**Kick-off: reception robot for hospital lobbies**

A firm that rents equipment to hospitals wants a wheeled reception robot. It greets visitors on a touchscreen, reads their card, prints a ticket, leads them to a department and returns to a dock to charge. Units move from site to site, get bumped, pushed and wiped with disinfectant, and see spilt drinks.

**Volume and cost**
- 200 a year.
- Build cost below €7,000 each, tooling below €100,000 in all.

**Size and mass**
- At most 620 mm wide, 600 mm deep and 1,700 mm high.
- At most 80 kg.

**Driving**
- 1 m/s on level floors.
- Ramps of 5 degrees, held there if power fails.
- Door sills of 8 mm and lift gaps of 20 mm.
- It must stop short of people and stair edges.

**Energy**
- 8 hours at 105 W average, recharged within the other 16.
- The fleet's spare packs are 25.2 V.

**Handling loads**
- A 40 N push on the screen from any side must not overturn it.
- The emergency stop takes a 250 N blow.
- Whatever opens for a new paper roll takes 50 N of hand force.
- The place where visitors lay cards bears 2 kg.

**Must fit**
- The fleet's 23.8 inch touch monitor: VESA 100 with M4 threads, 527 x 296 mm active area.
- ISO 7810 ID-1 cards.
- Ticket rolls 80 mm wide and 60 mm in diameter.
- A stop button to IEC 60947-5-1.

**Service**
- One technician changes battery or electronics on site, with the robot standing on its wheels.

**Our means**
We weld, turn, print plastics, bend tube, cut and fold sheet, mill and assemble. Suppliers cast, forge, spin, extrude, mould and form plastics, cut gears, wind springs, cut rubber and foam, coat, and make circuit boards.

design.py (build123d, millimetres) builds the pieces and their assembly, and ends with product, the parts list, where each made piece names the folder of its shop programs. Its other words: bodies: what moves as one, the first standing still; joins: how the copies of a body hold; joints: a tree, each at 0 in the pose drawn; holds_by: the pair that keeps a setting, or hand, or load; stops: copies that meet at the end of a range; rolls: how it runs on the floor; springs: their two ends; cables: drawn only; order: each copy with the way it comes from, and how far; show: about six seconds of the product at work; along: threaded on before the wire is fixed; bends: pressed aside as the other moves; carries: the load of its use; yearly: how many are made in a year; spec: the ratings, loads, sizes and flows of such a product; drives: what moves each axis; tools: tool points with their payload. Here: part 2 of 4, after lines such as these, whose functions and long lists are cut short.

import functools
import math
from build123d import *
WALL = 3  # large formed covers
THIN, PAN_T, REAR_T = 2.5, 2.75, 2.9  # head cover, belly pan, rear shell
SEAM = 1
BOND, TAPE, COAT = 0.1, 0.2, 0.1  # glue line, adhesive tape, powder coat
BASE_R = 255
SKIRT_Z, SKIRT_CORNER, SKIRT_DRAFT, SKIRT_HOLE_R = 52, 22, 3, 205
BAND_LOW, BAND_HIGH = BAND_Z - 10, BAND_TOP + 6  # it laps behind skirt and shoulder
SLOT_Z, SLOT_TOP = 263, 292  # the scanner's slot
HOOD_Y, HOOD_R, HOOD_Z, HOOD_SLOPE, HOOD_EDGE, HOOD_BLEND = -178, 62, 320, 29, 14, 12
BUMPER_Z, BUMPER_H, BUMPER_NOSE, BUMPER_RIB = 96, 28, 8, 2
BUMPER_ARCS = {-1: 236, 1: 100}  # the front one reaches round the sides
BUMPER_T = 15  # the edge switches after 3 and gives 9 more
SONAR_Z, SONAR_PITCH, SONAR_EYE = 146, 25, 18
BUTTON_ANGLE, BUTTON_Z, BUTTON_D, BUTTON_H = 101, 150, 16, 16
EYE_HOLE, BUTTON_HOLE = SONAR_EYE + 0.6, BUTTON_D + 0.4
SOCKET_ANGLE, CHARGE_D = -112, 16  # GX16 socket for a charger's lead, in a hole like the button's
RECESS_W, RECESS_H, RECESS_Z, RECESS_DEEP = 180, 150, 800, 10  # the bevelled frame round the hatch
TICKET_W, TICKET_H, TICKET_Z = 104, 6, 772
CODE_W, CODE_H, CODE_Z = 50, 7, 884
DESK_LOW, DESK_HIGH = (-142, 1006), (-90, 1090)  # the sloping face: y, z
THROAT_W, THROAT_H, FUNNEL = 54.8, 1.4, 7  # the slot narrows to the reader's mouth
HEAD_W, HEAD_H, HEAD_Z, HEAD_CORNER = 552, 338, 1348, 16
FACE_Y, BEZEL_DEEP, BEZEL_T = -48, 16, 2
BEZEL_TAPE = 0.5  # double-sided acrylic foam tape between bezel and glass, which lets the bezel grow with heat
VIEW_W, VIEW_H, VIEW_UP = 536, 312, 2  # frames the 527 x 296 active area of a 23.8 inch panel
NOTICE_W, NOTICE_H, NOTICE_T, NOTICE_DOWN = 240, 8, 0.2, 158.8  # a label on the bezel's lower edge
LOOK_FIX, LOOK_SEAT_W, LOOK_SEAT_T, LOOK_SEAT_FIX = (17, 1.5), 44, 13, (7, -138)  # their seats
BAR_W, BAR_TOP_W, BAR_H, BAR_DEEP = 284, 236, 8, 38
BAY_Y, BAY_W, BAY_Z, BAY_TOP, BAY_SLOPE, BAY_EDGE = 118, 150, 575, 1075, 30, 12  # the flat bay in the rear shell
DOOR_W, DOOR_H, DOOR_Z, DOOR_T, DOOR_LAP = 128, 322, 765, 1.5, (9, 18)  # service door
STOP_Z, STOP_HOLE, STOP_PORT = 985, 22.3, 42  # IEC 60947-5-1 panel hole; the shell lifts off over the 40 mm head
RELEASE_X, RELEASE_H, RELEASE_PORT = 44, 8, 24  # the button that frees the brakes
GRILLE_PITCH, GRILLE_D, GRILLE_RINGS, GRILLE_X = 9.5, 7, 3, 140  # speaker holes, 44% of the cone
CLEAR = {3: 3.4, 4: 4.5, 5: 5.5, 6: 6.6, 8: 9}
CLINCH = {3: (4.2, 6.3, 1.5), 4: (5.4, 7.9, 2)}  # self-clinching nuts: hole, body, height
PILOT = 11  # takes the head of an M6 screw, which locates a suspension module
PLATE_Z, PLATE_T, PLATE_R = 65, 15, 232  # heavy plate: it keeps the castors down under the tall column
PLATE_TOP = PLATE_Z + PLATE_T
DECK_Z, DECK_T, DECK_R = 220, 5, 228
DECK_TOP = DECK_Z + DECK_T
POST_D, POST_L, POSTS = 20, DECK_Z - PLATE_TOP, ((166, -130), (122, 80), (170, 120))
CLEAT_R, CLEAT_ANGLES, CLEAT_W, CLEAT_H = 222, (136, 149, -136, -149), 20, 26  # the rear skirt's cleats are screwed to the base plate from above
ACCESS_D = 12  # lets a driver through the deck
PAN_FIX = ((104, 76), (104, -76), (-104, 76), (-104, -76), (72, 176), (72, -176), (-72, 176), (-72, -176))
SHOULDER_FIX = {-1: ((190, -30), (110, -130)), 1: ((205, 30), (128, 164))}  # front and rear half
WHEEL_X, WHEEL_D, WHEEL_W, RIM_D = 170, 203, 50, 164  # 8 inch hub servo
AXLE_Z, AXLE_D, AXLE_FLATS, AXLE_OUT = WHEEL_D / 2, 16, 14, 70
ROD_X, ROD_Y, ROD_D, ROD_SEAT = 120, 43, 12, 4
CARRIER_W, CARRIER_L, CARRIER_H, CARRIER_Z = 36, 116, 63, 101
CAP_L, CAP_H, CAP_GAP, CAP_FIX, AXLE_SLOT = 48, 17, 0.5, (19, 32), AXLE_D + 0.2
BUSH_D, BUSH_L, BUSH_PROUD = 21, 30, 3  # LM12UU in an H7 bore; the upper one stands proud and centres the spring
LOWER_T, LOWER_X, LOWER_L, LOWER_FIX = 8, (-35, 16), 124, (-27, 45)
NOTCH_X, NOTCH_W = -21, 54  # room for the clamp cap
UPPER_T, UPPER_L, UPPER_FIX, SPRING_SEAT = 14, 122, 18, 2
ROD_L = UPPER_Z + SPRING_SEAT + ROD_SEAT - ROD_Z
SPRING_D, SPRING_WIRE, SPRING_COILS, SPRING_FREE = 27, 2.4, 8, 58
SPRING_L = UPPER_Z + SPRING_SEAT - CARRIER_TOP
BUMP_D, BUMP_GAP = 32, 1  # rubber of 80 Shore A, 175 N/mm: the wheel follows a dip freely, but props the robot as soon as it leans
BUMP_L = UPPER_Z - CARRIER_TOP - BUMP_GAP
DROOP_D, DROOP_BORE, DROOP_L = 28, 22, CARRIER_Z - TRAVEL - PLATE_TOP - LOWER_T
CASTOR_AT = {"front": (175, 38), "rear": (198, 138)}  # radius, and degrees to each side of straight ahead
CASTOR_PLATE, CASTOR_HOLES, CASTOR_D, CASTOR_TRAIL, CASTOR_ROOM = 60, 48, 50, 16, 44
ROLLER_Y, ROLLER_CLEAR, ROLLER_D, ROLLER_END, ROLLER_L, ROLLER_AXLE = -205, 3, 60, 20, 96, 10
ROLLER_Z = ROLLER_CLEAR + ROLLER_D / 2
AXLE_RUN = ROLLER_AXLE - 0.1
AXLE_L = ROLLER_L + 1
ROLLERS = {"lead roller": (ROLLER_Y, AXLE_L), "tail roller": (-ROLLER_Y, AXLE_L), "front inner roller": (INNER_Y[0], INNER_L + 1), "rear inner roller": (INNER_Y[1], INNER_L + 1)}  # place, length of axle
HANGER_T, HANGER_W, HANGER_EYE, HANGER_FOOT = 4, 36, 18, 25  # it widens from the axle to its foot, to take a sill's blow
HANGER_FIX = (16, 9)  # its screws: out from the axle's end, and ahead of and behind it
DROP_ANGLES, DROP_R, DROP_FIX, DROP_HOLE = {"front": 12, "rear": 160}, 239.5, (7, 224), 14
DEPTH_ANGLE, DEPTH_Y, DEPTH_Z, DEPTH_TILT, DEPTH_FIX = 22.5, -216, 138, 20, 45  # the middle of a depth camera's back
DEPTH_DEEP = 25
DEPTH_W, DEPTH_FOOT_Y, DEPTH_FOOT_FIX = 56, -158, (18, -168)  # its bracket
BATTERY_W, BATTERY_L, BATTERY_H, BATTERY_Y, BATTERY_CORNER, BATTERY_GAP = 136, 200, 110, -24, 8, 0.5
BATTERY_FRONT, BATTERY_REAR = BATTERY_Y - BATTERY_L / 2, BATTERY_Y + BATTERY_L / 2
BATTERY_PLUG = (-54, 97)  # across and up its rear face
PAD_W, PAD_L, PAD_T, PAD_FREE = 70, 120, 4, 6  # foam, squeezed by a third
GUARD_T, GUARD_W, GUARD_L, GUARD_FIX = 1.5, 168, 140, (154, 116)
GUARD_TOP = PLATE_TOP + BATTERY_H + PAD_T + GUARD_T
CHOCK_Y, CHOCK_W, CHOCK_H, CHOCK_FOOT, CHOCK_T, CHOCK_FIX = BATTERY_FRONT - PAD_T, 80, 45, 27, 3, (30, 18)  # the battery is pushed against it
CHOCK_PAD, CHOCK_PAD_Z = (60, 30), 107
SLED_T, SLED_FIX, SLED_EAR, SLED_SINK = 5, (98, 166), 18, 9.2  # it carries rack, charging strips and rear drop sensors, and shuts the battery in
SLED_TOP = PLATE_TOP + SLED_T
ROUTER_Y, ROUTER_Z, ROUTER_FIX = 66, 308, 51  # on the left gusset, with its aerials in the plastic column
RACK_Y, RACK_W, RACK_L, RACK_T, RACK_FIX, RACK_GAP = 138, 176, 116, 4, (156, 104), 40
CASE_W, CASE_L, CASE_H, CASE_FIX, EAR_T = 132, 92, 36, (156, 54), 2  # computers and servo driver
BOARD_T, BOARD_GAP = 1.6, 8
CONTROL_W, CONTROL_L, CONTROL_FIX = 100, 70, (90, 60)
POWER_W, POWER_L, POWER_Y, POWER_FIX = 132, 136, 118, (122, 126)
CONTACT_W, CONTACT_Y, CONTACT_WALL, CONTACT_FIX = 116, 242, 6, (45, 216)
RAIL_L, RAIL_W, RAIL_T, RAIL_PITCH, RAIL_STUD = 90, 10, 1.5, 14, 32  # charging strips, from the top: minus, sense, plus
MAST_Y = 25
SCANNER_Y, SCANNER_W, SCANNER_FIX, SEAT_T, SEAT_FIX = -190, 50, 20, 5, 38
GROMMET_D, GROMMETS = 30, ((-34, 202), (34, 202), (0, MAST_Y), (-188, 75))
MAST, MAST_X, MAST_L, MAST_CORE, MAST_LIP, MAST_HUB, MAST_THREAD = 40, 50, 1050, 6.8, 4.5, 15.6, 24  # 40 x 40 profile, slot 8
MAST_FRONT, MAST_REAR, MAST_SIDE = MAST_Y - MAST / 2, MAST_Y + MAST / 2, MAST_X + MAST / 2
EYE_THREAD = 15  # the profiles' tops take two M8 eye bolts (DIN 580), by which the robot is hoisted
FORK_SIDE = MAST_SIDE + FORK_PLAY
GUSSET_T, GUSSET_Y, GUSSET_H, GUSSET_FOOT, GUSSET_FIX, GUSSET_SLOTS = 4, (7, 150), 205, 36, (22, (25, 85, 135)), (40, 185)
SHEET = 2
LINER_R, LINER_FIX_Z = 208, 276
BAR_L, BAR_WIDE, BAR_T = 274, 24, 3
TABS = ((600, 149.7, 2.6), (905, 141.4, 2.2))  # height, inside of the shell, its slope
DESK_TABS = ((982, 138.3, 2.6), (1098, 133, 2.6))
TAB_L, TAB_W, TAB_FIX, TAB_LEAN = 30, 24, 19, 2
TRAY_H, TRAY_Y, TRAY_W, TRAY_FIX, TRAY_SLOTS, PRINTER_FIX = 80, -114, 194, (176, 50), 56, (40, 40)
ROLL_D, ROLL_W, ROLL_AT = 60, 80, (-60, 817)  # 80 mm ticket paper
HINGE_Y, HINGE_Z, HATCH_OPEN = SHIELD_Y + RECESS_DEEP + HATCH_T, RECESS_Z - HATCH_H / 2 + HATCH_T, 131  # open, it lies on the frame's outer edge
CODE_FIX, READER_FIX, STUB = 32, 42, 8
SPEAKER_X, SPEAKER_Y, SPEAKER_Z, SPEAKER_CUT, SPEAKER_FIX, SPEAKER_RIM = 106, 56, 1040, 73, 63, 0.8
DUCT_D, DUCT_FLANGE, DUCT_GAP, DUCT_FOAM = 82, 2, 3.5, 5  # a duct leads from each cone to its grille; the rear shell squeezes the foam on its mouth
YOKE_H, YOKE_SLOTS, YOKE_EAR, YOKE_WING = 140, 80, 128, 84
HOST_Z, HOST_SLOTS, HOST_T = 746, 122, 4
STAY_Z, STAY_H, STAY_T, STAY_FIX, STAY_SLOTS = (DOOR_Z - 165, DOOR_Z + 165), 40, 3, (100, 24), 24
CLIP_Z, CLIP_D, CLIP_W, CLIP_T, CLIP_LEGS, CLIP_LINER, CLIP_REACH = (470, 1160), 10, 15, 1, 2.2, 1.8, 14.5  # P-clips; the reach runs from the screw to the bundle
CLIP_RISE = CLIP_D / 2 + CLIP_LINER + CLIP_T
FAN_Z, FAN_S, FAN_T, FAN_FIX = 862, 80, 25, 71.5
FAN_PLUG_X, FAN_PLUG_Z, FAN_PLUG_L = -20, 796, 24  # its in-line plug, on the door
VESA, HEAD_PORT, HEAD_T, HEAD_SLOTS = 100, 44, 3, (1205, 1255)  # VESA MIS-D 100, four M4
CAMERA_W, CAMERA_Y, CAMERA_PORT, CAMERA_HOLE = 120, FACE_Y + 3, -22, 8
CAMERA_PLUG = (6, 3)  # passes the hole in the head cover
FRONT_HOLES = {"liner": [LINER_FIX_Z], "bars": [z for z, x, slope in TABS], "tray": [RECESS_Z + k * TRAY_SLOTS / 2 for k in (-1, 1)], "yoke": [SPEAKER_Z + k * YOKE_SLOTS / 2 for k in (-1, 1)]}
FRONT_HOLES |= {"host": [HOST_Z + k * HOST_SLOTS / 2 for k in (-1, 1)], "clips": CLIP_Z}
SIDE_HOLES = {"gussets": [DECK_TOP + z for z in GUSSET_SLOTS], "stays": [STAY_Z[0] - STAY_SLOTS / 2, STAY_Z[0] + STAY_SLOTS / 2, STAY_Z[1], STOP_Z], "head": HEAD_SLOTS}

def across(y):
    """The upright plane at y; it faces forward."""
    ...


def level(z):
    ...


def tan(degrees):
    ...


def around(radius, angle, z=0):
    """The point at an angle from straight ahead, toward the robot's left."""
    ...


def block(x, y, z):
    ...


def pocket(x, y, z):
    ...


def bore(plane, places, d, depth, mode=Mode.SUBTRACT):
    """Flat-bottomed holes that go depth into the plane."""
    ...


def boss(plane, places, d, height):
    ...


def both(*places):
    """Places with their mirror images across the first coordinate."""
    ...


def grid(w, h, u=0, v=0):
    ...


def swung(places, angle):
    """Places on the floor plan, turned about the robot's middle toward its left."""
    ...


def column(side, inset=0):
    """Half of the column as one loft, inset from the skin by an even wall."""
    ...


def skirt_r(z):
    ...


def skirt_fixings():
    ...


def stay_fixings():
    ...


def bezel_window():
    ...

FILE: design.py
def duct_ring(inside, outside=None):
    """The wall of the left speaker's duct, between two depths under the rear shell's skin."""
    seat, middle = Plane.YZ.offset(SPEAKER_X + SPEAKER_RIM), [(SPEAKER_Y, SPEAKER_Z)]
    with BuildPart() as ring:
        boss(seat, middle, DUCT_D, GRILLE_X - SPEAKER_X)
        bore(seat, middle, SPEAKER_CUT, SPEAKER_X - GRILLE_X)
        add(column(1, inside), mode=Mode.INTERSECT)
        if outside:
            add(column(1, outside), mode=Mode.SUBTRACT)
    return ring.part


def make_speaker_duct(side=1):
    with BuildPart() as duct:
        with BuildSketch(Plane.YZ.offset(SPEAKER_X + SPEAKER_RIM)):
            with Locations((SPEAKER_Y, SPEAKER_Z)):
                RectangleRounded(DUCT_D, DUCT_D, 9)
                Circle(SPEAKER_CUT / 2, mode=Mode.SUBTRACT)
                with GridLocations(SPEAKER_FIX, SPEAKER_FIX, 2, 2):
                    Circle(CLEAR[3] / 2, mode=Mode.SUBTRACT)
        extrude(amount=DUCT_FLANGE)
        add(duct_ring(REAR_T + DUCT_GAP))
        if side < 0:
            mirror(about=Plane.YZ, mode=Mode.REPLACE)
    return duct.part


def make_duct_seal(side=1):
    with BuildPart() as seal:
        add(duct_ring(REAR_T + DUCT_GAP - DUCT_FOAM, REAR_T + DUCT_GAP - BOND))
        if side < 0:
            mirror(about=Plane.YZ, mode=Mode.REPLACE)
    return seal.part


def rail_heights():
    return [SONAR_Z + k * RAIL_PITCH for k in (1, 0, -1)]


# ---------------------------------------------------------------- plates and bent sheet
def folded(plane, path, t, start, end):
    """Sheet that lies to the left of a path of corners, bent at an inner radius of its thickness."""
    points = [Vector(p) for p in path]
    ways = [(b - a).normalized() for a, b in zip(points, points[1:])]
    lefts = [Vector(-w.Y, w.X) for w in ways]
    others = [p + (a + b) * (t / (1 + a.dot(b))) for p, a, b in zip(points, [lefts[0], *lefts], [*lefts, lefts[-1]])]
    with BuildPart() as sheet:
        with BuildSketch(plane.offset(start)) as section:
            Polygon(*points, *reversed(others), align=None)
            for k in range(1, len(points) - 1):
                inner, outer = (others[k], points[k]) if ways[k - 1].cross(ways[k]).Z > 0 else (points[k], others[k])
                for corner, radius in ((inner, t), (outer, 2 * t)):
                    fillet(section.vertices().sort_by_distance(corner)[0], radius)
        extrude(amount=end - start, dir=plane.z_dir)
    return sheet.part


def castor_fixings():
    return both(*[place for radius, angle in CASTOR_AT.values() for place in swung(grid(CASTOR_HOLES, CASTOR_HOLES, v=-radius), angle)])


def lower_fixings():
    return grid(2 * (ROD_X + LOWER_FIX[0]), 2 * LOWER_FIX[1])


def guard_fixings():
    return grid(*GUARD_FIX, v=BATTERY_Y)


def chock_fixings():
    return both((CHOCK_FIX[0], CHOCK_Y - CHOCK_FIX[1]))


def cleat_fixings():
    return [around(CLEAT_R, angle)[:2] for angle in CLEAT_ANGLES]


def drop_fixings(end):
    return both(*swung(both((DROP_FIX[0], -DROP_FIX[1])), DROP_ANGLES[end]))


def depth_fixings():
    return both(*swung(both(DEPTH_FOOT_FIX), DEPTH_ANGLE))


def hanger_fixings():
    return [place for y, run in ROLLERS.values() for place in grid(run + 2 * HANGER_FIX[0], 2 * HANGER_FIX[1], v=y)]


def shoulder_fixings():
    return both(*SHOULDER_FIX[-1], *SHOULDER_FIX[1])


def gusset_fixings():
    return both(*[(MAST_SIDE + GUSSET_FIX[0], y) for y in GUSSET_FIX[1]])


def make_base_plate():
    with BuildPart() as plate:
        with BuildSketch() as outline:
            Circle(PLATE_R)
            with Locations(*both((WHEEL_X + 50 - WHEEL_W / 2 - 6, 0))):
                Rectangle(100, WHEEL_D + 7, mode=Mode.SUBTRACT)
            with Locations(*both((ROD_X + NOTCH_X + 30, 0))):
                Rectangle(60, NOTCH_W, mode=Mode.SUBTRACT)
            fillet(outline.vertices(), 8)
        extrude(amount=PLATE_T)
        top = level(PLATE_T)
        bore(top, both(*POSTS), CLEAR[6], PLATE_T)
        bore(top, grid(2 * ROD_X, 2 * ROD_Y), PILOT, PLATE_T)
        bore(top, castor_fixings() + lower_fixings() + both(SLED_FIX), 6, PLATE_T)
        bore(top, hanger_fixings() + chock_fixings(), 5, PLATE_T)
        bore(top, [*skirt_fixings(), *cleat_fixings(), *PAN_FIX, *guard_fixings(), *drop_fixings("front")], 4, PLATE_T)
    return plate.part


def make_rack_sled():
    with BuildPart() as sled:
        with BuildSketch() as outline:
            with Locations((0, BATTERY_REAR)):
                Rectangle(RACK_W, PLATE_R, align=(Align.CENTER, Align.MIN))
            Circle(PLATE_R, mode=Mode.INTERSECT)
            with Locations((0, SLED_FIX[1])):
                Rectangle(2 * SLED_FIX[0] + SLED_EAR, SLED_EAR)
            fillet(outline.vertices(), 4)
            with Locations((0, RACK_Y)):
                RectangleRounded(100, 60, 10, mode=Mode.SUBTRACT)
        extrude(amount=SLED_T)
        bore(level(SLED_T), both(SLED_FIX), CLEAR[6], SLED_T)
        bore(level(SLED_T), grid(*CASE_FIX, v=RACK_Y) + both(CONTACT_FIX) + drop_fixings("rear"), 4, SLED_T)
        with Locations(*[Plane((x, y, 0), z_dir=(0, 0, -1)) for x, y in grid(*RACK_FIX, v=RACK_Y)]):
            CounterSinkHole(CLEAR[4] / 2, SLED_SINK / 2, SLED_T, 90)
    return sled.part


def make_battery_chock():
    with BuildPart() as chock:
        add(folded(Plane.YZ, [(CHOCK_Y - CHOCK_FOOT, 0), (CHOCK_Y, 0), (CHOCK_Y, CHOCK_H)], CHOCK_T, -CHOCK_W / 2, CHOCK_W / 2))
        bore(level(CHOCK_T), chock_fixings(), CLEAR[5], CHOCK_T)
    return chock.part


def make_skirt_cleat():
    """For a place straight ahead; its leg is bonded inside the rear skirt."""
    wall = skirt_r(PLATE_TOP) - WALL - 3 * BOND
    with BuildPart() as cleat:
        add(folded(Plane.YZ, [(-wall - CLEAT_H * tan(SKIRT_DRAFT), CLEAT_H), (-wall, 0), (8 - CLEAT_R, 0)], SHEET, -CLEAT_W / 2, CLEAT_W / 2))
        bore(level(SHEET), [(0, -CLEAT_R)], CLEAR[4], SHEET)
    return cleat.part


def depth_plane():
    """The back of a depth camera that looks straight ahead, and upward by its tilt."""
    return Plane((0, DEPTH_Y, DEPTH_Z), x_dir=(1, 0, 0), z_dir=(0, -1, tan(DEPTH_TILT)))


def make_camera_bracket():
    """It hangs from the deck."""
    web = [(DEPTH_Y + (z - DEPTH_Z) * tan(DEPTH_TILT), z) for z in (DECK_Z, DEPTH_Z - 10)]
    with BuildPart() as bracket:
        add(folded(Plane.YZ, [(DEPTH_FOOT_Y, DECK_Z), *web], SHEET, -DEPTH_W / 2, DEPTH_W / 2))
        bore(depth_plane(), both((DEPTH_FIX / 2, 0)), CLEAR[3], SHEET)
        bore(level(DECK_Z), both(DEPTH_FOOT_FIX), CLEAR[4], SHEET)
    return bracket.part


def make_deck():
    with BuildPart() as deck:
        boss(Plane.XY, [(0, 0)], 2 * DECK_R, DECK_T)
        top = level(DECK_T)
        bore(top, both(*POSTS) + grid(2 * ROD_X, 2 * UPPER_FIX) + gusset_fixings(), CLEAR[6], DECK_T)
        bore(top, grid(2 * ROD_X, 2 * ROD_Y), PILOT, DECK_T)
        bore(top, both((MAST_X, MAST_Y)), CLEAR[8], DECK_T)
        bore(top, both((SCANNER_FIX, SCANNER_Y)), 7, DECK_T)
        bore(top, GROMMETS, GROMMET_D, DECK_T)
        bore(top, shoulder_fixings() + both((SEAT_FIX, SCANNER_Y)) + depth_fixings(), 4, DECK_T)
        bore(top, grid(*POWER_FIX, v=POWER_Y), 3, DECK_T)
        bore(top, both(SLED_FIX), ACCESS_D, DECK_T)
        with BuildSketch(top):
            with Locations((0, -80)):  # air way up into the column
                RectangleRounded(120, 70, 15)
            for angle in CLEAT_ANGLES:  # a driver reaches the cleats' screws through these notches
                with Locations(around(CLEAT_R + ACCESS_D / 2, angle)):
                    SlotCenterToCenter(ACCESS_D, ACCESS_D, rotation=angle + 90)
        extrude(amount=-DECK_T, mode=Mode.SUBTRACT)
    return deck.part


def make_scanner_seat():
    with BuildPart() as seat:
        with BuildSketch():
            RectangleRounded(2 * SEAT_FIX + 16, SCANNER_W, 6)
        extrude(amount=SEAT_T)
        bore(level(SEAT_T), both((SEAT_FIX, 0)), CLEAR[4], SEAT_T)
        bore(level(SEAT_T), both((SCANNER_FIX, 0)), CLEAR[3], SEAT_T)
    return seat.part


def make_shelf():
    with BuildPart() as shelf:
        with BuildSketch():
            RectangleRounded(RACK_W, RACK_L, 6)
            RectangleRounded(70, 40, 10, mode=Mode.SUBTRACT)
        extrude(amount=RACK_T)
        bore(level(RACK_T), grid(*RACK_FIX), CLEAR[4], RACK_T)
        bore(level(RACK_T), grid(*CASE_FIX), 4, RACK_T)
        bore(level(RACK_T), grid(*CONTROL_FIX), 3, RACK_T)
    return shelf.part


def make_battery_guard():
    side, top, foot = BATTERY_W / 2 + BATTERY_GAP, GUARD_TOP - GUARD_T - PLATE_TOP, GUARD_W / 2
    with BuildPart() as guard:
        add(folded(Plane.XZ, [(-foot, 0), (-side, 0), (-side, top), (side, top), (side, 0), (foot, 0)], GUARD_T, -GUARD_L / 2, GUARD_L / 2))
        bore(level(GUARD_T), grid(*GUARD_FIX), CLEAR[4], GUARD_T)
    return guard.part


def foam_pad(width, length):
    with BuildPart() as pad:
        with BuildSketch():
            RectangleRounded(width, length, 5)
        extrude(amount=PAD_FREE)
    return pad.part


def make_battery_pad():
    return foam_pad(PAD_W, PAD_L)


def make_chock_pad():
    return foam_pad(*CHOCK_PAD)


def make_roller_hanger():
    """About the end of the roller's axle."""
    under, drop = PLATE_Z - HANGER_T - ROLLER_Z, HANGER_EYE / 2
    with BuildPart() as hanger:
        add(folded(Plane.XZ, [(HANGER_T, -drop), (HANGER_T, under), (HANGER_FOOT, under)], HANGER_T, -HANGER_W / 2, HANGER_W / 2))
        with BuildSketch(Plane.YZ) as outline:
            flank = [(drop, -drop), (HANGER_W / 2, under - 2 * HANGER_T), (HANGER_W / 2, under + HANGER_T)]
            Polygon(*flank, *[(-y, z) for y, z in reversed(flank)], align=None)
            fillet(outline.vertices().group_by(Axis.Y)[0], 6)
        extrude(amount=HANGER_FOOT, mode=Mode.INTERSECT)
        fillet(hanger.edges().filter_by(Axis.Z).group_by(Axis.X)[-1], HANGER_FOOT - HANGER_FIX[0])
        bore(Plane.YZ.offset(HANGER_T), [(0, 0)], CLEAR[5], HANGER_T)
        bore(level(under + HANGER_T), [(HANGER_FIX[0], side * HANGER_FIX[1]) for side in (1, -1)], CLEAR[5], HANGER_T)
    return hanger.part


def router_fixings():
    return [(ROUTER_Y, ROUTER_Z + k * ROUTER_FIX) for k in (-1, 1)]


def make_gusset(side=1):
    """About the foot of the profile's outer face."""
    front, rear = GUSSET_Y
    with BuildPart() as gusset:
        add(folded(Plane.XZ, [(GUSSET_FOOT, GUSSET_T), (GUSSET_T, GUSSET_T), (GUSSET_T, GUSSET_H)], GUSSET_T, -rear, -front))
        with BuildSketch(Plane.YZ) as outline:
            Polygon((front, 0), (rear, 0), (rear, 28), (MAST_REAR, GUSSET_H), (front, GUSSET_H), align=None)
            fillet(outline.vertices().filter_by(lambda v: v.Y > 1), 6)
            with Locations(*[(MAST_Y, z) for z in GUSSET_SLOTS]):
                Circle(CLEAR[6] / 2, mode=Mode.SUBTRACT)
            with Locations((78, 68)):
                Circle(22, mode=Mode.SUBTRACT)
        extrude(amount=GUSSET_FOOT, mode=Mode.INTERSECT)
        bore(level(GUSSET_T), [(GUSSET_FIX[0], y) for y in GUSSET_FIX[1]], CLEAR[6], GUSSET_T)
        if side > 0:
            bore(Plane.YZ.offset(GUSSET_T), [(y, z - DECK_TOP) for y, z in router_fixings()], 3, GUSSET_T)
        else:
            mirror(about=Plane.YZ, mode=Mode.REPLACE)
    return gusset.part


def make_slot_liner():
    wall, low = MAST_FRONT - SHEET, SLOT_Z + SEAM
    with BuildPart() as liner:
        add(folded(Plane.YZ, [(-BASE_R, SLOT_TOP), (wall, SLOT_TOP), (wall, low)], SHEET, -LINER_R, LINER_R))
        with BuildSketch(level(low)):
            with Locations((0, -2)):
                Circle(LINER_R)
                Rectangle(2 * LINER_R, LINER_R, align=(Align.CENTER, Align.MIN))
            with Locations((0, HOOD_Y)):
                Circle(HOOD_R - WALL - SEAM)
            with Locations((0, SCANNER_Y)):
                Circle(SCANNER_W / 2, mode=Mode.SUBTRACT)
            with Locations((0, -90)):  # air way up into the column
                with GridLocations(24, 0, 7, 1):
                    SlotOverall(70, 10, rotation=90, mode=Mode.SUBTRACT)
        extrude(amount=40, mode=Mode.INTERSECT)
        with BuildSketch(across(MAST_FRONT)):
            Polygon(*both((LINER_R + 10, low)), *reversed(both((LINER_R, SLOT_TOP - 6))), align=None)
        extrude(amount=SHEET, dir=(0, -1, 0))
        bore(across(wall), both((MAST_X, LINER_FIX_Z)), CLEAR[6], SHEET)
    return liner.part


def make_cross_bar():
    near, far = sorted(x - TAB_FIX for z, x, slope in TABS)
    with BuildPart() as bar:
        with BuildSketch():
            RectangleRounded(BAR_L + 2, BAR_WIDE, 4)
            with Locations(*both(((near + far) / 2, 0))):
                SlotCenterToCenter(far - near + 1, CLEAR[4], mode=Mode.SUBTRACT)
        extrude(amount=BAR_T)
        bore(level(BAR_T), both((MAST_X, 0)), CLEAR[6], BAR_T)
    return bar.part


def make_shell_tab():
    """About its nut; the leg is bonded inside a cover."""
    with BuildPart() as tab:
        add(folded(Plane.XY, [(TAB_FIX - TAB_L * tan(TAB_LEAN), -TAB_L), (TAB_FIX, 0), (TAB_FIX - TAB_L, 0)], SHEET, -TAB_W / 2, TAB_W / 2))
        bore(across(-SHEET), [(0, 0)], CLINCH[4][0], SHEET)
    return tab.part


def make_printer_tray():
    half, web, lip = MAST_SIDE + SHEET, MAST_FRONT, TRAY_Y + SHEET
    with BuildPart() as tray:
        add(folded(Plane.XY, [(TRAY_W / 2, lip), (half, lip), (half, web), (-half, web), (-half, lip), (-TRAY_W / 2, lip)], SHEET, -TRAY_H / 2, TRAY_H / 2))
        bore(across(web - SHEET), grid(2 * MAST_X, TRAY_SLOTS), CLEAR[6], SHEET)
        bore(across(web - SHEET), grid(*PRINTER_FIX), CLEAR[4], SHEET)
        bore(across(TRAY_Y), grid(*TRAY_FIX), CLEAR[4], SHEET)
    return tray.part


def make_speaker_yoke():
    tip, web = SPEAKER_Y + 42, across(MAST_FRONT - SHEET)
    with BuildPart() as yoke:
        add(folded(Plane.XY, [(-SPEAKER_X, tip), (-SPEAKER_X, MAST_FRONT - SHEET), (SPEAKER_X, MAST_FRONT - SHEET), (SPEAKER_X, tip)], SHEET, -YOKE_WING / 2, YOKE_WING / 2))
        with BuildSketch(web):  # the ears carry the card desk
            Rectangle(2 * SPEAKER_X - 16, YOKE_H)
            with GridLocations(0, YOKE_H - TAB_W, 1, 2):
                RectangleRounded(2 * YOKE_EAR, TAB_W, 3)
        extrude(amount=-SHEET)
        with BuildSketch(web):
            RectangleRounded(56, YOKE_H - 20, 8)
        extrude(amount=-SHEET, mode=Mode.SUBTRACT)
        bore(web, grid(2 * MAST_X, YOKE_SLOTS), CLEAR[6], SHEET)
        bore(web, both(*[(x - TAB_FIX, z - SPEAKER_Z) for z, x, slope in DESK_TABS]), CLEAR[5], SHEET)
        bore(Plane.YZ.offset(SPEAKER_X), [(SPEAKER_Y, 0)], SPEAKER_CUT, 2 * SPEAKER_X)
        bore(Plane.YZ.offset(SPEAKER_X), grid(SPEAKER_FIX, SPEAKER_FIX, SPEAKER_Y), CLINCH[3][0], 2 * SPEAKER_X)
    return yoke.part


def make_computer_plate():
    with BuildPart() as plate:
        with BuildSketch():
            RectangleRounded(CASE_FIX[0] + 14, HOST_SLOTS + 22, 6)
            RectangleRounded(56, 70, 10, mode=Mode.SUBTRACT)
        extrude(amount=HOST_T)
        bore(level(HOST_T), grid(2 * MAST_X, HOST_SLOTS), CLEAR[6], HOST_T)
        bore(level(HOST_T), grid(*CASE_FIX), 4, HOST_T)
    return plate.part


def stay(top, slots):
    """A bridge over both profiles, about the middle of the rear shell's four screws."""
    crown = BAY_Y - REAR_T - STAY_T
    with BuildPart() as bridge:
        add(folded(Plane.XY, [(-FORK_SIDE, MAST_Y - 12), (-FORK_SIDE, crown), (FORK_SIDE, crown), (FORK_SIDE, MAST_Y - 12)], STAY_T, -STAY_H / 2, top))
        bore(Plane.YZ.offset(100), [(MAST_Y, z) for z in slots], CLEAR[6], 200)
        bore(across(crown), grid(*STAY_FIX), CLINCH[4][0], STAY_T)
    return bridge.part


def make_lower_stay():
    return stay(STAY_H / 2, [-STAY_SLOTS / 2, STAY_SLOTS / 2])


def make_upper_stay():
    """It also carries the stop button, so that a blow on it goes straight into the frame."""
    button = STOP_Z - STAY_Z[1]
    with BuildPart() as upper:
        add(stay(button + 25, [0, button]))
        bore(across(BAY_Y - REAR_T - STAY_T), [(0, button)], STOP_HOLE, STAY_T)
        bore(across(BAY_Y - REAR_T - STAY_T), [(RELEASE_X, button)], BUTTON_HOLE, STAY_T)
        with BuildSketch(Plane.YZ):  # the speakers' leads pass here
            with Locations((70, 30)):
                RectangleRounded(48, 56, 10)
        extrude(amount=100, both=True, mode=Mode.SUBTRACT)
    return upper.part


def make_head_bracket():
    """About the middle of the screen."""
    low, top = HEAD_SLOTS[0] - 16 - HEAD_Z, VESA / 2 + 12
    with BuildPart() as bracket:
        add(folded(Plane.XY, [(FORK_SIDE, MAST_REAR), (FORK_SIDE, HEAD_T), (-FORK_SIDE, HEAD_T), (-FORK_SIDE, MAST_REAR)], HEAD_T, low, top))
        with BuildSketch(Plane.YZ):
            Polygon((0, low), (MAST_REAR - 3, low), (MAST_REAR - 3, -VESA / 2), (18, top), (0, top), align=None)
            with Locations(*[(MAST_Y, z - HEAD_Z) for z in HEAD_SLOTS]):
                Circle(CLEAR[6] / 2, mode=Mode.SUBTRACT)
        extrude(amount=100, both=True, mode=Mode.INTERSECT)
        bore(across(0), grid(VESA, VESA), CLEAR[4], HEAD_T)
        bore(across(0), [(0, 0)], HEAD_PORT, HEAD_T)
    return bracket.part


def door_fixings():
    return [(x, z) for x, z in stay_fixings() if abs(z - DOOR_Z) < DOOR_H / 2]


def make_service_door():
    fan = FAN_Z - DOOR_Z
    with BuildPart() as door:
        with BuildSketch():
            RectangleRounded(DOOR_W, DOOR_H, 8)
            for y in range(-32, 33, 8):  # finger guard before the fan
                with Locations((0, fan + y)):
                    SlotOverall(2 * round(math.sqrt(38**2 - y**2)), 5, mode=Mode.SUBTRACT)
            with Locations((0, -110)):
                with GridLocations(0, 8, 1, 6):
                    SlotOverall(76, 4, mode=Mode.SUBTRACT)
        extrude(amount=DOOR_T)
        bore(level(DOOR_T), grid(FAN_FIX, FAN_FIX, v=fan) + [(x, z - DOOR_Z) for x, z in door_fixings()], CLEAR[4], DOOR_T)
    return door.part


def make_contact_carrier():
    back = CONTACT_Y - CONTACT_WALL
    with BuildPart() as carrier:
        add(folded(Plane.YZ, [(CONTACT_FIX[1] - 10, SLED_TOP), (CONTACT_Y, SLED_TOP), (CONTACT_Y, BAND_HIGH)], CONTACT_WALL, -CONTACT_W / 2, CONTACT_W / 2))
        bore(across(back), both(*[(RAIL_STUD, z) for z in rail_heights()]), CLEAR[3], CONTACT_WALL)
        bore(level(SLED_TOP + CONTACT_WALL), both(CONTACT_FIX), CLEAR[4], CONTACT_WALL)
    return carrier.part


def make_charging_strip():
    with BuildPart() as strip:
        with BuildSketch():
            RectangleRounded(RAIL_L, RAIL_W, 2)
        extrude(amount=RAIL_T)
        bore(level(RAIL_T), both((RAIL_STUD, 0)), 3, RAIL_T)
    return strip.part


def bare_board(width, length, fixings):
    with BuildPart() as board:
        with BuildSketch():
            RectangleRounded(width, length, 3)
        extrude(amount=BOARD_T)
        bore(level(BOARD_T), grid(*fixings), 3.2, BOARD_T)
    return board.part


def make_power_board():
    return bare_board(POWER_W, POWER_L, POWER_FIX)


def make_controller_board():
    return bare_board(CONTROL_W, CONTROL_L, CONTROL_FIX)


# ---------------------------------------------------------------- milled, turned and sawn pieces
RODS = [(0, ROD_Y), (0, -ROD_Y)]
CARRIER_SLOT = AXLE_Z + AXLE_FLATS / 2 - CARRIER_Z
CAP_SLOT = AXLE_FLATS - CARRIER_SLOT - CAP_GAP
CAP_THREAD, END_THREAD, LEAD_IN, SOCKET_D, SEAT_D = 15, 18, 0.5, ROD_D + 0.1, SPRING_D + 1


def block_outline(width, length, radius=5):
    with BuildSketch() as outline:
        RectangleRounded(width, length, radius)
    return outline.sketch


def lead_in(part, diameter):
    """Finds the mouths of a piece's bores of one diameter, to be chamfered."""
    box = part.part.bounding_box()
    rims = part.edges().filter_by(GeomType.CIRCLE).filter_by(lambda e: abs(2 * e.radius - diameter) < 0.01)
    return [e for e in rims if min(abs(e.center().Z - box.min.Z), abs(e.center().Z - box.max.Z)) < 0.01]


def make_carrier():
    with BuildPart() as carrier:
        extrude(block_outline(CARRIER_W, CARRIER_L), amount=CARRIER_H)
        pocket((-CARRIER_W, CARRIER_W), (-AXLE_SLOT / 2, AXLE_SLOT / 2), (0, CARRIER_SLOT))
        bore(level(CARRIER_H), RODS, BUSH_D, CARRIER_H)
        bore(Plane.XY, grid(*CAP_FIX), 6, -CAP_THREAD)
        chamfer(lead_in(carrier, BUSH_D), LEAD_IN)
    return carrier.part


def make_clamp_cap():
    with BuildPart() as cap:
        extrude(block_outline(CARRIER_W, CAP_L, 3), amount=CAP_H)
        pocket((-CARRIER_W, CARRIER_W), (-AXLE_SLOT / 2, AXLE_SLOT / 2), (CAP_H - CAP_SLOT, CAP_H))
        bore(level(CAP_H), grid(*CAP_FIX), CLEAR[6], CAP_H)
    return cap.part


def lower_outline():
    with BuildSketch() as outline:
        with Locations((LOWER_X[0], 0)):
            Rectangle(LOWER_X[1] - LOWER_X[0], LOWER_L, align=(Align.MIN, Align.CENTER))
        with Locations((NOTCH_X, 0)):
            Rectangle(60, NOTCH_W, align=(Align.MIN, Align.CENTER), mode=Mode.SUBTRACT)
        fillet(outline.vertices(), 5.5)
    return outline.sketch


def make_lower_block():
    with BuildPart() as lower:
        extrude(lower_outline(), amount=LOWER_T)
        bore(level(LOWER_T), RODS, SOCKET_D, ROD_SEAT)
        bore(level(LOWER_T), RODS + [(LOWER_FIX[0], side * LOWER_FIX[1]) for side in (1, -1)], CLEAR[6], LOWER_T)
        chamfer(lead_in(lower, SOCKET_D), LEAD_IN)
    return lower.part


def make_upper_block():
    with BuildPart() as upper:
        extrude(block_outline(CARRIER_W, UPPER_L), amount=UPPER_T)
        bore(Plane.XY, RODS, SEAT_D, -SPRING_SEAT)
        bore(Plane.XY, RODS, SOCKET_D, -SPRING_SEAT - ROD_SEAT)
        bore(level(UPPER_T), RODS, CLEAR[6], UPPER_T)
        bore(level(UPPER_T), [(0, UPPER_FIX), (0, -UPPER_FIX)], 6, UPPER_T)
        chamfer(lead_in(upper, SEAT_D), LEAD_IN)
    return upper.part


def tapped_bar(d, length, thread):
    with BuildPart() as bar:
        boss(Plane.XY, [(0, 0)], d, length)
        chamfer(bar.edges().filter_by(GeomType.CIRCLE), LEAD_IN)
        bore(Plane.XY, [(0, 0)], thread, -END_THREAD)
        bore(level(length), [(0, 0)], thread, END_THREAD)
    return bar.part


def make_post():
    return tapped_bar(POST_D, POST_L, 6)


def make_guide_rod():
    return tapped_bar(ROD_D, ROD_L, 6)


def make_roller_axle(length=AXLE_L):
    return tapped_bar(AXLE_RUN, length, 5)


def make_lead_roller(length=ROLLER_L):
    with BuildPart() as roller:
        with BuildSketch(Plane.XZ):
            with BuildLine():
                ThreePointArc((ROLLER_END / 2, 0), (ROLLER_D / 2, length / 2), (ROLLER_END / 2, length))
                Polyline((ROLLER_END / 2, length), (ROLLER_AXLE / 2, length), (ROLLER_AXLE / 2, 0), (ROLLER_END / 2, 0))
            make_face()
        revolve()
    return roller.part

def tube(outer, inner, length):
    with BuildPart() as piece:
        boss(Plane.XY, [(0, 0)], outer, length)
        bore(level(length), [(0, 0)], inner, length)
    return piece.part


def make_spring():
    return tube(SPRING_D, SPRING_D - 2 * SPRING_WIRE, SPRING_L)


def make_bump_stop():
    with BuildPart() as stop:
        boss(Plane.XY, [(0, 0)], BUMP_D, BUMP_L)
    return stop.part


def make_droop_stop():
    return tube(DROOP_D, DROOP_BORE, DROOP_L)


def mast_section():
    edge = MAST / 2
    with BuildSketch() as section:
        RectangleRounded(MAST, MAST, 4)
        groove = [(4.1, edge), (4.1, edge - MAST_LIP), (10, edge - MAST_LIP), (10, 12.2), (5.6, MAST_HUB / 2)]
        with PolarLocations(0, 4):
            Polygon(*reversed(groove), *[(-x, y) for x, y in groove], align=None, mode=Mode.SUBTRACT)
        with GridLocations(30, 30, 2, 2):
            RectangleRounded(5.6, 5.6, 1.5, mode=Mode.SUBTRACT)
        Circle(MAST_CORE / 2, mode=Mode.SUBTRACT)
    return section.sketch


def mast_heights(holes):
    return sorted(z - DECK_TOP for heights in holes.values() for z in heights)


def make_mast():
    with BuildPart() as mast:
        extrude(mast_section(), amount=MAST_L)
        bore(Plane.XY, [(0, 0)], 8, -MAST_THREAD)
        bore(level(MAST_L), [(0, 0)], 8, EYE_THREAD)
        for face, holes in ((Plane.XZ, FRONT_HOLES), (Plane.YZ, SIDE_HOLES)):
            bore(face.offset(MAST / 2), [(0, z) for z in mast_heights(holes)], 6, MAST)
    return mast.part


# ---------------------------------------------------------------- bought units
def ring_about_x(profile, mode=Mode.ADD):
    """Revolves points (x, radius) about the x axis."""
    with BuildSketch() as section:
        Polygon(*profile, align=None)
    revolve(section.sketch, Axis.X, mode=mode)


def make_hub_stator():
    collar = ROD_X + CARRIER_W / 2 - WHEEL_X
    with BuildPart() as stator:
        boss(Plane.YZ.offset(-AXLE_OUT), [(0, 0)], AXLE_D, AXLE_OUT + 19)
        for side in (1, -1):
            pocket((-AXLE_OUT, collar), (-AXLE_D, AXLE_D), (side * AXLE_FLATS / 2, side * AXLE_D))
        boss(Plane.YZ.offset(collar), [(0, 0)], 22, 7)
        ring_about_x([(-9, 7), (9, 7), (9, 16), (2, 16), (2, 50), (13, 50), (13, 72), (-13, 72), (-13, 50), (-2, 50), (-2, 16), (-9, 16)])
        bore(Plane.YZ.offset(-AXLE_OUT), [(0, 0)], 8, -50)  # the leads leave through the axle
    return stator.part


def make_hub_brake():
    """Springs press its disc against the hub's cover until its coil is fed."""
    with BuildPart() as brake:
        ring_about_x([(2, 25), (17.7, 25), (17.7, 48), (2, 48)])
    return brake.part


def make_hub_rotor():
    r, w, shaft = RIM_D / 2, WHEEL_W / 2 - 1, AXLE_D / 2 + 0.05
    with BuildPart() as rotor:
        ring_about_x([(-w, shaft), (-12, shaft), (-12, 21), (-18, 24), (-18, 73), (18, 73), (18, 24), (12, 21), (12, shaft), (20, shaft), (20, 0), (w, 0), (w, 24), (w - 2, 28), (w - 2, 66), (w, 70), (w, r), (-w, r)])
        boss(Plane.YZ.offset(-w), [around(76, a)[:2] for a in range(0, 360, 60)], 7, -1.5)  # cover screws
    return rotor.part


def make_hub_tyre():
    with BuildPart() as tyre:
        with BuildSketch() as section:
            with Locations((0, RIM_D / 2)):
                Rectangle(WHEEL_W, (WHEEL_D - RIM_D) / 2, align=(Align.CENTER, Align.MIN))
            fillet(section.vertices().group_by(Axis.Y)[-1], 12)
            with Locations(*both((7, WHEEL_D / 2))):
                Rectangle(2.5, 4, mode=Mode.SUBTRACT)
        revolve(axis=Axis.X)
    return tyre.part


def make_bush():
    with BuildPart() as bush:
        boss(Plane.XY, [(0, 0)], BUSH_D - 0.04, BUSH_L)
        chamfer(bush.edges().filter_by(GeomType.CIRCLE), 0.4)
        for z in (0.6, BUSH_L):  # the seals lie a little inside the sleeve
            bore(level(z), [(0, 0)], 17.4, 0.6)
        bore(level(BUSH_L), [(0, 0)], ROD_D + 0.04, BUSH_L)
    return bush.part


def make_castor_plate():
    with BuildPart() as plate:
        extrude(block_outline(CASTOR_PLATE, CASTOR_PLATE), amount=-2)
        bore(Plane.XY, grid(CASTOR_HOLES, CASTOR_HOLES), 6.2, 2)
        with Locations((0, 0, -5.6)):  # upper ball race
            Cone(18.4, 14.4, 3.6, align=(Align.CENTER, Align.CENTER, Align.MIN))
        boss(level(-12.2), [(0, 0)], 8, 8)  # king pin
        boss(level(-14), [(0, 0)], 11, 1.8)
    return plate.part


def make_castor_fork():
    axle = CASTOR_D / 2 - PLATE_Z
    with BuildPart() as fork:
        with BuildSketch(Plane.XZ):
            with Locations((0, -10 - PLATE_Z)):
                RectangleRounded(29, 2 * PLATE_Z, 5)
                RectangleRounded(25, 2 * PLATE_Z - 4, 3, mode=Mode.SUBTRACT)
        extrude(amount=CASTOR_D, both=True)
        with BuildSketch(Plane.YZ):
            Polygon((-20, -10), (-20, -18), (CASTOR_TRAIL - 5, axle - 6), (CASTOR_TRAIL + 7.7, axle + 1), (20, -10), align=None)
            with Locations((CASTOR_TRAIL, axle)):
                Circle(8)
        extrude(amount=CASTOR_D, both=True, mode=Mode.INTERSECT)
        with Locations((0, 0, -10)):  # lower ball race
            Cone(20, 18.4, 4.2, align=(Align.CENTER, Align.CENTER, Align.MIN))
        bore(Plane.XY, [(0, 0)], 8.2, 13)
        boss(Plane.YZ.offset(-15), [(CASTOR_TRAIL, axle)], 6, 30)
        for side in (1, -1):
            with BuildSketch(Plane.YZ.offset(side * 14.5)):
                with Locations((CASTOR_TRAIL, axle)):
                    RegularPolygon(5.5, 6)
            extrude(amount=side * 3.9)
    return fork.part


def make_castor_wheel():
    with BuildPart() as wheel:
        Cylinder(CASTOR_D / 2, 20, rotation=(0, 90, 0))
        fillet(wheel.edges().filter_by(GeomType.CIRCLE), 3.2)
        for side in (1, -1):
            bore(Plane.YZ.offset(side * 10), [(0, 0)], 33, side * 6)
        boss(Plane.YZ.offset(-12.3), [(0, 0)], 15, 24.6)
        bore(Plane.YZ.offset(13), [(0, 0)], 6.2, 26)
    return wheel.part


def sockets(plane, places, w=12, h=8, depth=6):
    """Keyed sockets sunk in a face of a unit."""
    with BuildSketch(plane) as mouths:
        with Locations(*places):
            Polygon((-w / 2, -h / 2), (w / 2, -h / 2), (w / 2, h / 2 - 2), (w / 2 - 2, h / 2), (-w / 2, h / 2), align=None)
    extrude(mouths.sketch, amount=-depth, mode=Mode.SUBTRACT)


CASE_PLUGS, CHARGE_POLE = (-48, -24, 0, 24, 48), 3.8


def make_battery():
    with BuildPart() as battery:
        extrude(Pos(0, BATTERY_Y) * block_outline(BATTERY_W, BATTERY_L, BATTERY_CORNER), amount=BATTERY_H)
        fillet(battery.edges().group_by(Axis.Z)[-1], 4)
        sockets(across(BATTERY_REAR), [BATTERY_PLUG], 10, 16, -8)
        with BuildSketch(Plane.YZ):  # the grip by which it is drawn out
            Polygon(*[(BATTERY_REAR - deep, z) for deep, z in ((0, 55), (22, 55), (22, 92), (6, 92), (6, 80), (0, 80))], align=None)
        extrude(amount=40, both=True, mode=Mode.SUBTRACT)
    return battery.part


def finned_case(height):
    with BuildPart() as case:
        extrude(block_outline(CASE_W, CASE_L, 4), amount=height)
        extrude(block_outline(CASE_FIX[0] + 12, CASE_FIX[1] + 16, 4), amount=EAR_T)
        with BuildSketch(level(height)):
            with GridLocations(8, 0, 15, 1):
                Rectangle(4, CASE_L)
        extrude(amount=-5, mode=Mode.SUBTRACT)
        bore(level(EAR_T), grid(*CASE_FIX), CLEAR[4], EAR_T)
    return case.part


def make_computer():
    with BuildPart() as computer:
        add(finned_case(CASE_H))
        sockets(across(CASE_L / 2), [(x, 14) for x in CASE_PLUGS], depth=-6)
        sockets(across(-CASE_L / 2), [(x, z) for x in CASE_PLUGS for z in (10, 24)])
    return computer.part


def make_servo_driver():
    with BuildPart() as driver:
        add(finned_case(32))
        for side in (1, -1):
            sockets(Plane.YZ.offset(side * CASE_W / 2), [(0, 16)], 26, 11, side * 8)
        sockets(across(CASE_L / 2), both((CASE_PLUGS[3], 14)), 16, 11, -8)
    return driver.part


def make_router():
    with BuildPart() as router:
        extrude(block_outline(90, 64, 4), amount=22)
        extrude(block_outline(2 * ROUTER_FIX + 10, 20, 3), amount=EAR_T)
        bore(level(EAR_T), both((ROUTER_FIX, 0)), CLEAR[3], EAR_T)
        sockets(across(-32), both((9, 12), (30, 12)))
        boss(Plane.YZ.offset(45), both((22, 12)), 9, 110)  # rod aerials
        fillet(router.edges().group_by(Axis.X)[-1], 3)
    return router.part


def make_laser_scanner():
    with BuildPart() as scanner:
        extrude(block_outline(SCANNER_W, SCANNER_W), amount=35)
        boss(level(35), [(0, 0)], 44, 27)  # the window; the beam sweeps 47 over the foot
        boss(level(62), [(0, 0)], 46, 8)
        fillet(scanner.edges().group_by(Axis.Z)[-1], 3)
        bore(Plane.XY, both((SCANNER_FIX, 0)), 3, -7)
        sockets(across(SCANNER_W / 2), both((10, 10)), 10, 8, -5)
    return scanner.part


def make_depth_camera():
    """About the middle of its back; it looks along z."""
    with BuildPart() as camera:
        with BuildSketch():
            SlotOverall(90, 25)
        extrude(amount=DEPTH_DEEP)
        bore(level(DEPTH_DEEP), [(x, 0) for x in (-32, -18, 10, 32)], 9, 0.8)
        bore(Plane.XY, both((DEPTH_FIX / 2, 0)), 3, -6)
        sockets(Plane.XY, [(DEPTH_W / 2 + 7, 0)], 9, 5, -6)
    return camera.part


def make_drop_sensor():
    """About its beam, level with the top of the plate that bears it, base plate or sled; it hangs over the rim."""
    fix = DROP_R - DROP_FIX[1]
    with BuildPart() as sensor:
        extrude(level(-8) * block_outline(22, 13, 2), amount=18)
        block((-12, 12), (0, fix + 5), (0, EAR_T))
        bore(level(EAR_T), both((DROP_FIX[0], fix)), CLEAR[4], EAR_T)
        bore(level(-8), both((2.8, 0)), 4, -1)
        sockets(level(10), [(0, 0)], 8, 5, 4)
    return sensor.part


def make_floor_sensor():
    """About the middle of its back; it looks along z."""
    with BuildPart() as sensor:
        extrude(block_outline(26, 10, 1.5), amount=12)
        extrude(block_outline(2 * LOOK_FIX[0] + 8, 10, 1.5), amount=EAR_T)
        bore(level(EAR_T), both(LOOK_FIX), CLEAR[3], EAR_T)
        bore(level(12), both((3, 0)), 5, 0.8)
        sockets(across(5), both((6, 6)), 8, 5, -4)
    return sensor.part


def make_sonar():
    """About the band's inner face; the eyes look along z."""
    with BuildPart() as sonar:
        extrude(level(-1.2) * block_outline(48, 22, 3), amount=-12)
        boss(level(-1.2), both((SONAR_PITCH / 2, 0)), SONAR_EYE, 4.2)
        bore(level(3), both((SONAR_PITCH / 2, 0)), SONAR_EYE - 4, 1.2)
        sockets(across(11), both((SONAR_PITCH / 2, -7)), 8, 6, -4)
    return sonar.part


def make_bumper(side=-1):  # front (-1) or rear (1) one, about straight ahead
    low, high, crest = BUMPER_Z - BUMPER_H / 2, BUMPER_Z + BUMPER_H / 2, BASE_R + BUMPER_T
    with BuildPart() as bumper:
        with BuildSketch(Plane.YZ) as section:
            Polygon((-skirt_r(high) - BOND, high), (BUMPER_RIB / 2 - crest, high), (BUMPER_RIB / 2 - crest, low), (-skirt_r(low) - BOND, low), align=None)
            fillet(section.vertices().group_by(Axis.X)[0], BUMPER_NOSE)
            with Locations((BUMPER_RIB - crest, BUMPER_Z)):  # the rib over the contact strip
                Circle(BUMPER_RIB)
        revolve(revolution_arc=BUMPER_ARCS[side] / 2)
        mirror(about=Plane.YZ)
    return bumper.part


def make_charge_socket():
    """GX16, two poles; about the face of its flange, which lies behind the panel."""
    with BuildPart() as socket:
        boss(level(-7.5), [(0, 0)], CHARGE_D, 19)
        chamfer(socket.edges().group_by(Axis.Z)[-1], 0.4)
        boss(level(-2.5), [(0, 0)], 19, 2.5)
        bore(level(11.5), [(0, 0)], 13.2, 10.5)
        pocket((-1.1, 1.1), (6, 7.2), (1, 11.5))  # for the plug's key
        boss(level(-12), both((CHARGE_POLE, 0)), 2, 21.5)
    return socket.part


def push_button(height):
    with BuildPart() as button:
        boss(Plane.XY, [(0, 0)], 22, 4)
        boss(level(4), [(0, 0)], 16, height - 4)
        fillet(button.edges().group_by(Axis.Z)[-1], 3)
        boss(level(-16), [(0, 0)], BUTTON_D, 16)
    return button.part


def nut(thread, flats, height):
    with BuildPart() as piece:
        with BuildSketch():
            RegularPolygon(flats / 2, 6, major_radius=False)
            Circle(thread / 2, mode=Mode.SUBTRACT)
        extrude(amount=height)
    return piece.part


def make_stop_body():
    with BuildPart() as body:
        boss(Plane.XY, [(0, 0)], 29.5, 11)
        fillet(body.edges().group_by(Axis.Z)[-1], 1.2)
        boss(level(-13), [(0, 0)], 22, 13)
        bore(level(11), [(0, 0)], 18.3, 6)
    return body.part


def make_stop_head():
    with BuildPart() as head:
        boss(level(20), [(0, 0)], 40, 19)
        fillet(head.edges().group_by(Axis.Z)[-1], 9.5)
        boss(level(10), [(0, 0)], 18, 10)
    return head.part


def make_stop_contacts():
    with BuildPart() as contacts:
        extrude(level(-13) * block_outline(29.5, 29.5, 2), amount=-6)
        for side in (1, -1):
            block((side * 0.2, side * 9.8), (-19, 19), (-47, -19))
        sockets(across(-19), both((5, -39)), 5, 5)
    return contacts.part


def make_fan_frame():
    with BuildPart() as frame:
        for z in (0, FAN_T - 4):
            extrude(level(z) * block_outline(FAN_S, FAN_S, 3.5), amount=4)
        boss(Plane.XY, [(0, 0)], FAN_S - 0.4, FAN_T)
        boss(Plane.XY, grid(FAN_FIX, FAN_FIX), 8, FAN_T)  # closed corners bear the screws
        bore(level(FAN_T), [(0, 0)], 76.4, FAN_T)
        with BuildSketch():  # motor and its struts
            Circle(17.5)
            Rectangle(78, 4)
            Rectangle(4, 78)
        extrude(amount=3)
        boss(level(3), [(0, 0)], 8, 14)
        bore(level(FAN_T), grid(FAN_FIX, FAN_FIX), 4.3, FAN_T)
    return frame.part


def make_fan_plug():
    with BuildPart() as plug:
        extrude(block_outline(9, FAN_PLUG_L, 1), amount=7)
        sockets(across(-FAN_PLUG_L / 2), [(0, 3.5)], 6.5, 5, 8)
    return plug.part


def make_fan_rotor():
    with BuildPart() as rotor:
        with PolarLocations(26, 7):
            with Locations((0, 0, 14)):
                Box(20, 20, 1.2, rotation=(42, 0, 0))
        boss(level(3.2), [(0, 0)], 38, 21)
        bore(level(3.2), [(0, 0)], 8.1, -14)
    return rotor.part


def make_speaker():
    with BuildPart() as speaker:
        with BuildSketch(Plane.XZ):
            Polygon((0, -34), (25, -34), (25, -20), (28, -20), (35.9, 0), (35.9, 2), (32, 3.4), (29, 1.2), (9.6, -16), (0, -13), align=None)
        revolve()
        with BuildSketch():
            RectangleRounded(78, 78, 7)
            Circle(35, mode=Mode.SUBTRACT)
        extrude(amount=SPEAKER_RIM)
        bore(level(SPEAKER_RIM), grid(SPEAKER_FIX, SPEAKER_FIX), 4, SPEAKER_RIM)
        block((-5, 5), (-33, -24), (-22, -20))  # terminals
    return speaker.part


PRINTER_PLUG_Z = RECESS_Z + TRAY_H / 2 + 8


def make_printer():
    back, (roll_y, roll_z) = MAST_FRONT - SHEET, (ROLL_AT[0], ROLL_AT[1] - RECESS_Z)
    with BuildPart() as printer:
        block((-62, 62), (-116, back - 5), (-52, 58))
        fillet(printer.edges().filter_by(Axis.Y), 4)
        block((-56, 56), (HINGE_Y + 3, -116), (TICKET_Z - RECESS_Z - 9, TICKET_Z - RECESS_Z + 9))  # cutter and mouth
        pocket((-42, 42), (HINGE_Y, -100), (TICKET_Z - RECESS_Z - 1, TICKET_Z - RECESS_Z + 1))
        with BuildSketch(Plane.YZ):  # the roll's bucket
            with Locations((roll_y, roll_z + 3)):
                SlotCenterToCenter(4, ROLL_D + 2, rotation=90)
            with Locations((roll_y, roll_z - ROLL_D / 2 + 2.5)):
                Rectangle(60, ROLL_D + 3.5, align=(Align.MAX, Align.MIN))
        extrude(amount=ROLL_W / 2 + 1, both=True, mode=Mode.SUBTRACT)
        boss(across(back), grid(*PRINTER_FIX), 9, 5)
        bore(across(back), grid(*PRINTER_FIX), 4, -9)
        sockets(across(back - 5), both((16, PRINTER_PLUG_Z - RECESS_Z)), depth=-6)
    return printer.part


def make_code_scanner():
    with BuildPart() as scanner:
        extrude(level(0.5 - STUB) * block_outline(CODE_W + 4, 18, 2), amount=22)
        extrude(block_outline(2 * CODE_FIX + 8, 10, 2), amount=EAR_T)
        bore(level(EAR_T), both((CODE_FIX, 0)), CLEAR[3], EAR_T)
        sockets(level(22.5 - STUB), [(-18, 0)], 10, 7)
    return scanner.part


READER_Y, READER_L = DESK_LOW[0] + FUNNEL + 0.3, 88


def make_card_reader():
    """About the middle of its mouth."""
    ear = DESK_LOW[0] + WALL + STUB - READER_Y
    with BuildPart() as reader:
        block((-36, 36), (0, READER_L), (-11, 11))
        block((-READER_FIX - 5, READER_FIX + 5), (ear, ear + EAR_T), (-6, 6))
        bore(across(ear), both((READER_FIX, 0)), CLEAR[3], EAR_T)
        pocket((-27.5, 27.5), (0, 62), (-0.8, 0.8))  # for an ISO 7810 ID-1 card
        for y, spread in ((0, 1.2), (2, 0)):
            with BuildSketch(across(y)):
                Rectangle(55 + spread, 1.6 + spread)
        loft(mode=Mode.SUBTRACT)
        sockets(across(READER_L), [(-20, 4)], depth=-6)
    return reader.part


def make_field_reader():
    with BuildPart() as reader:
        extrude(block_outline(80, 44, 3), amount=-EAR_T)
        extrude(level(-EAR_T) * block_outline(36, 24, 2), amount=-6)
        sockets(level(-EAR_T - 6), [(0, 0)], 10, 7, -4)
    return reader.part


GLASS_Y = FACE_Y + BEZEL_T + BEZEL_TAPE
GLASS = (VIEW_W + 5, VIEW_H + 15, 11)  # width, height, corner radius


def make_bezel_tape():
    with BuildPart() as tape:
        with BuildSketch():
            RectangleRounded(*GLASS)
            add(bezel_window(), mode=Mode.SUBTRACT)
        extrude(amount=BEZEL_TAPE)
    return tape.part


def make_notice():
    """It asks visitors not to lean on the robot."""
    with BuildPart() as notice:
        with BuildSketch(across(FACE_Y)):
            with Locations((0, -NOTICE_DOWN)):
                RectangleRounded(NOTICE_W, NOTICE_H, 1)
        extrude(amount=NOTICE_T)
    return notice.part


def make_touch_glass():
    with BuildPart() as glass:
        extrude(across(GLASS_Y) * block_outline(*GLASS), amount=-3)
    return glass.part


def make_screen_body():
    with BuildPart() as screen:
        extrude(across(GLASS_Y + 3) * block_outline(VIEW_W - 4, VIEW_H, 4), amount=-9)
        extrude(across(-THIN) * block_outline(300, 200, 8), amount=-THIN - GLASS_Y - 12)
        bore(across(-THIN), grid(VESA, VESA), 4, -10)
        sockets(across(-THIN), both((9, 0)), depth=-6)
        sockets(level(100), [(0, CAMERA_PORT)], 12, 5, 5)
    return screen.part


def make_camera_strip():
    with BuildPart() as camera:
        block((-CAMERA_W / 2, CAMERA_W / 2), (CAMERA_Y, CAMERA_Y + 7), (0.8, BAR_H - 1.5 - BOND))
        bore(across(CAMERA_Y), [(0, 3.6), *both((22, 3.6))], 3, 0.6)
        sockets(across(CAMERA_Y + 7), [(0, 3.6)], *CAMERA_PLUG, -4)
    return camera.part


def make_grommet():
    with BuildPart() as grommet:
        for z in (-2.2, DECK_T):
            boss(level(z), [(0, 0)], GROMMET_D + 3, 2.2)
        fillet(grommet.edges().filter_by(GeomType.CIRCLE), 0.7)
        boss(Plane.XY, [(0, 0)], GROMMET_D, DECK_T)
        bore(level(DECK_T + 3), [(0, 0)], GROMMET_D - 6, DECK_T + 6)
    return grommet.part


HEADS = {"ISO4762": {4: (7, 4), 5: (8.5, 5), 6: (10, 6), 8: (13, 8)}, "ISO7380": {4: (7.6, 2.2), 5: (9.5, 2.75), 6: (10.5, 3.3)}, "ISO7045": {3: (5.6, 2.4)}, "TAPPING": {2.9: (5.5, 2.4)}}


def size_of(name):
    return [float(v) for v in name.split()[-1].lstrip("M").split("x")]


def make_screw(name):
    standard, (d, length) = name.split()[0], size_of(name)
    head, height = HEADS[standard][d]
    with BuildPart() as screw:
        boss(Plane.XY, [(0, 0)], head, height)
        fillet(screw.edges().group_by(Axis.Z)[-1], height * (0.1 if standard == "ISO4762" else 0.7))
        boss(level(-length), [(0, 0)], d, length)
        chamfer(screw.edges().group_by(Axis.Z)[0], 0.1 * d)
        with BuildSketch(level(height)):
            RegularPolygon(0.36 * d, 6)
        extrude(amount=-0.55 * height, mode=Mode.SUBTRACT)
    return screw.part


SUNK_HEAD = 9  # ISO 10642 M4


def make_sunk_screw(d, length):
    with BuildPart() as screw:
        with BuildSketch(Plane.XZ):
            Polygon((0, 0), (SUNK_HEAD / 2, 0), (d / 2, (d - SUNK_HEAD) / 2), (d / 2, 0.1 * d - length), (0.4 * d, -length), (0, -length), align=None)
        revolve()
        with BuildSketch():
            RegularPolygon(0.36 * d, 6)
        extrude(amount=-0.4 * d, mode=Mode.SUBTRACT)
    return screw.part


def make_standoff(d, length):
    flats, stud = {3: (5.5, 6), 4: (7, 8)}[d]
    with BuildPart() as standoff:
        with BuildSketch():
            RegularPolygon(flats / 2, 6, major_radius=False)
        extrude(amount=length)
        boss(level(-stud), [(0, 0)], d, stud)
        bore(level(length), [(0, 0)], d, 2 * d)
    return standoff.part


def plain(d, length):
    with BuildPart() as pin:
        boss(Plane.XY, [(0, 0)], d, length)
        chamfer(pin.edges().filter_by(GeomType.CIRCLE), 0.2)
    return pin.part


def make_insert():
    with BuildPart() as insert:
        boss(level(-8), [(0, 0)], 5, 8)
        bore(Plane.XY, [(0, 0)], 4, 8)
    return insert.part


def make_clinch_nut(d):
    shank, body, height = CLINCH[d]
    with BuildPart() as piece:
        boss(Plane.XY, [(0, 0)], body, height)
        boss(level(-0.9), [(0, 0)], shank, 0.9)
        bore(level(height), [(0, 0)], d, height + 0.9)
    return piece.part


def make_clip_band():
    """The bundle runs along y above the origin, and the screw is at +x."""
    reach, rise = CLIP_REACH, CLIP_RISE
    end, r, bend, upper = reach + CLIP_W / 2, rise - CLIP_T / 2, 2 * CLIP_T, CLIP_LEGS - CLIP_T / 2
    fall = math.degrees(math.asin((rise - upper - bend) / (r + bend)))
    knee = (r + bend) * math.cos(math.radians(fall))
    with BuildPart() as band:
        with BuildLine(Plane.XZ) as path:
            Line((end, CLIP_T / 2), (0, CLIP_T / 2))
            CenterArc((0, rise), r, -90, -270 - fall)
            CenterArc((knee, upper + bend), bend, 180 - fall, 90 + fall)
            Line((knee, upper), (end, upper))
        with BuildSketch(Plane((end, 0, CLIP_T / 2), (0, 1, 0), (-1, 0, 0))):
            Rectangle(CLIP_W, CLIP_T)
        sweep(path=path.line)
        bore(level(CLIP_LEGS), [(reach, 0)], 6.4, CLIP_LEGS)
        fillet(band.edges().filter_by(Axis.Z).group_by(Axis.X)[-1], 0.4 * CLIP_W)
    return band.part
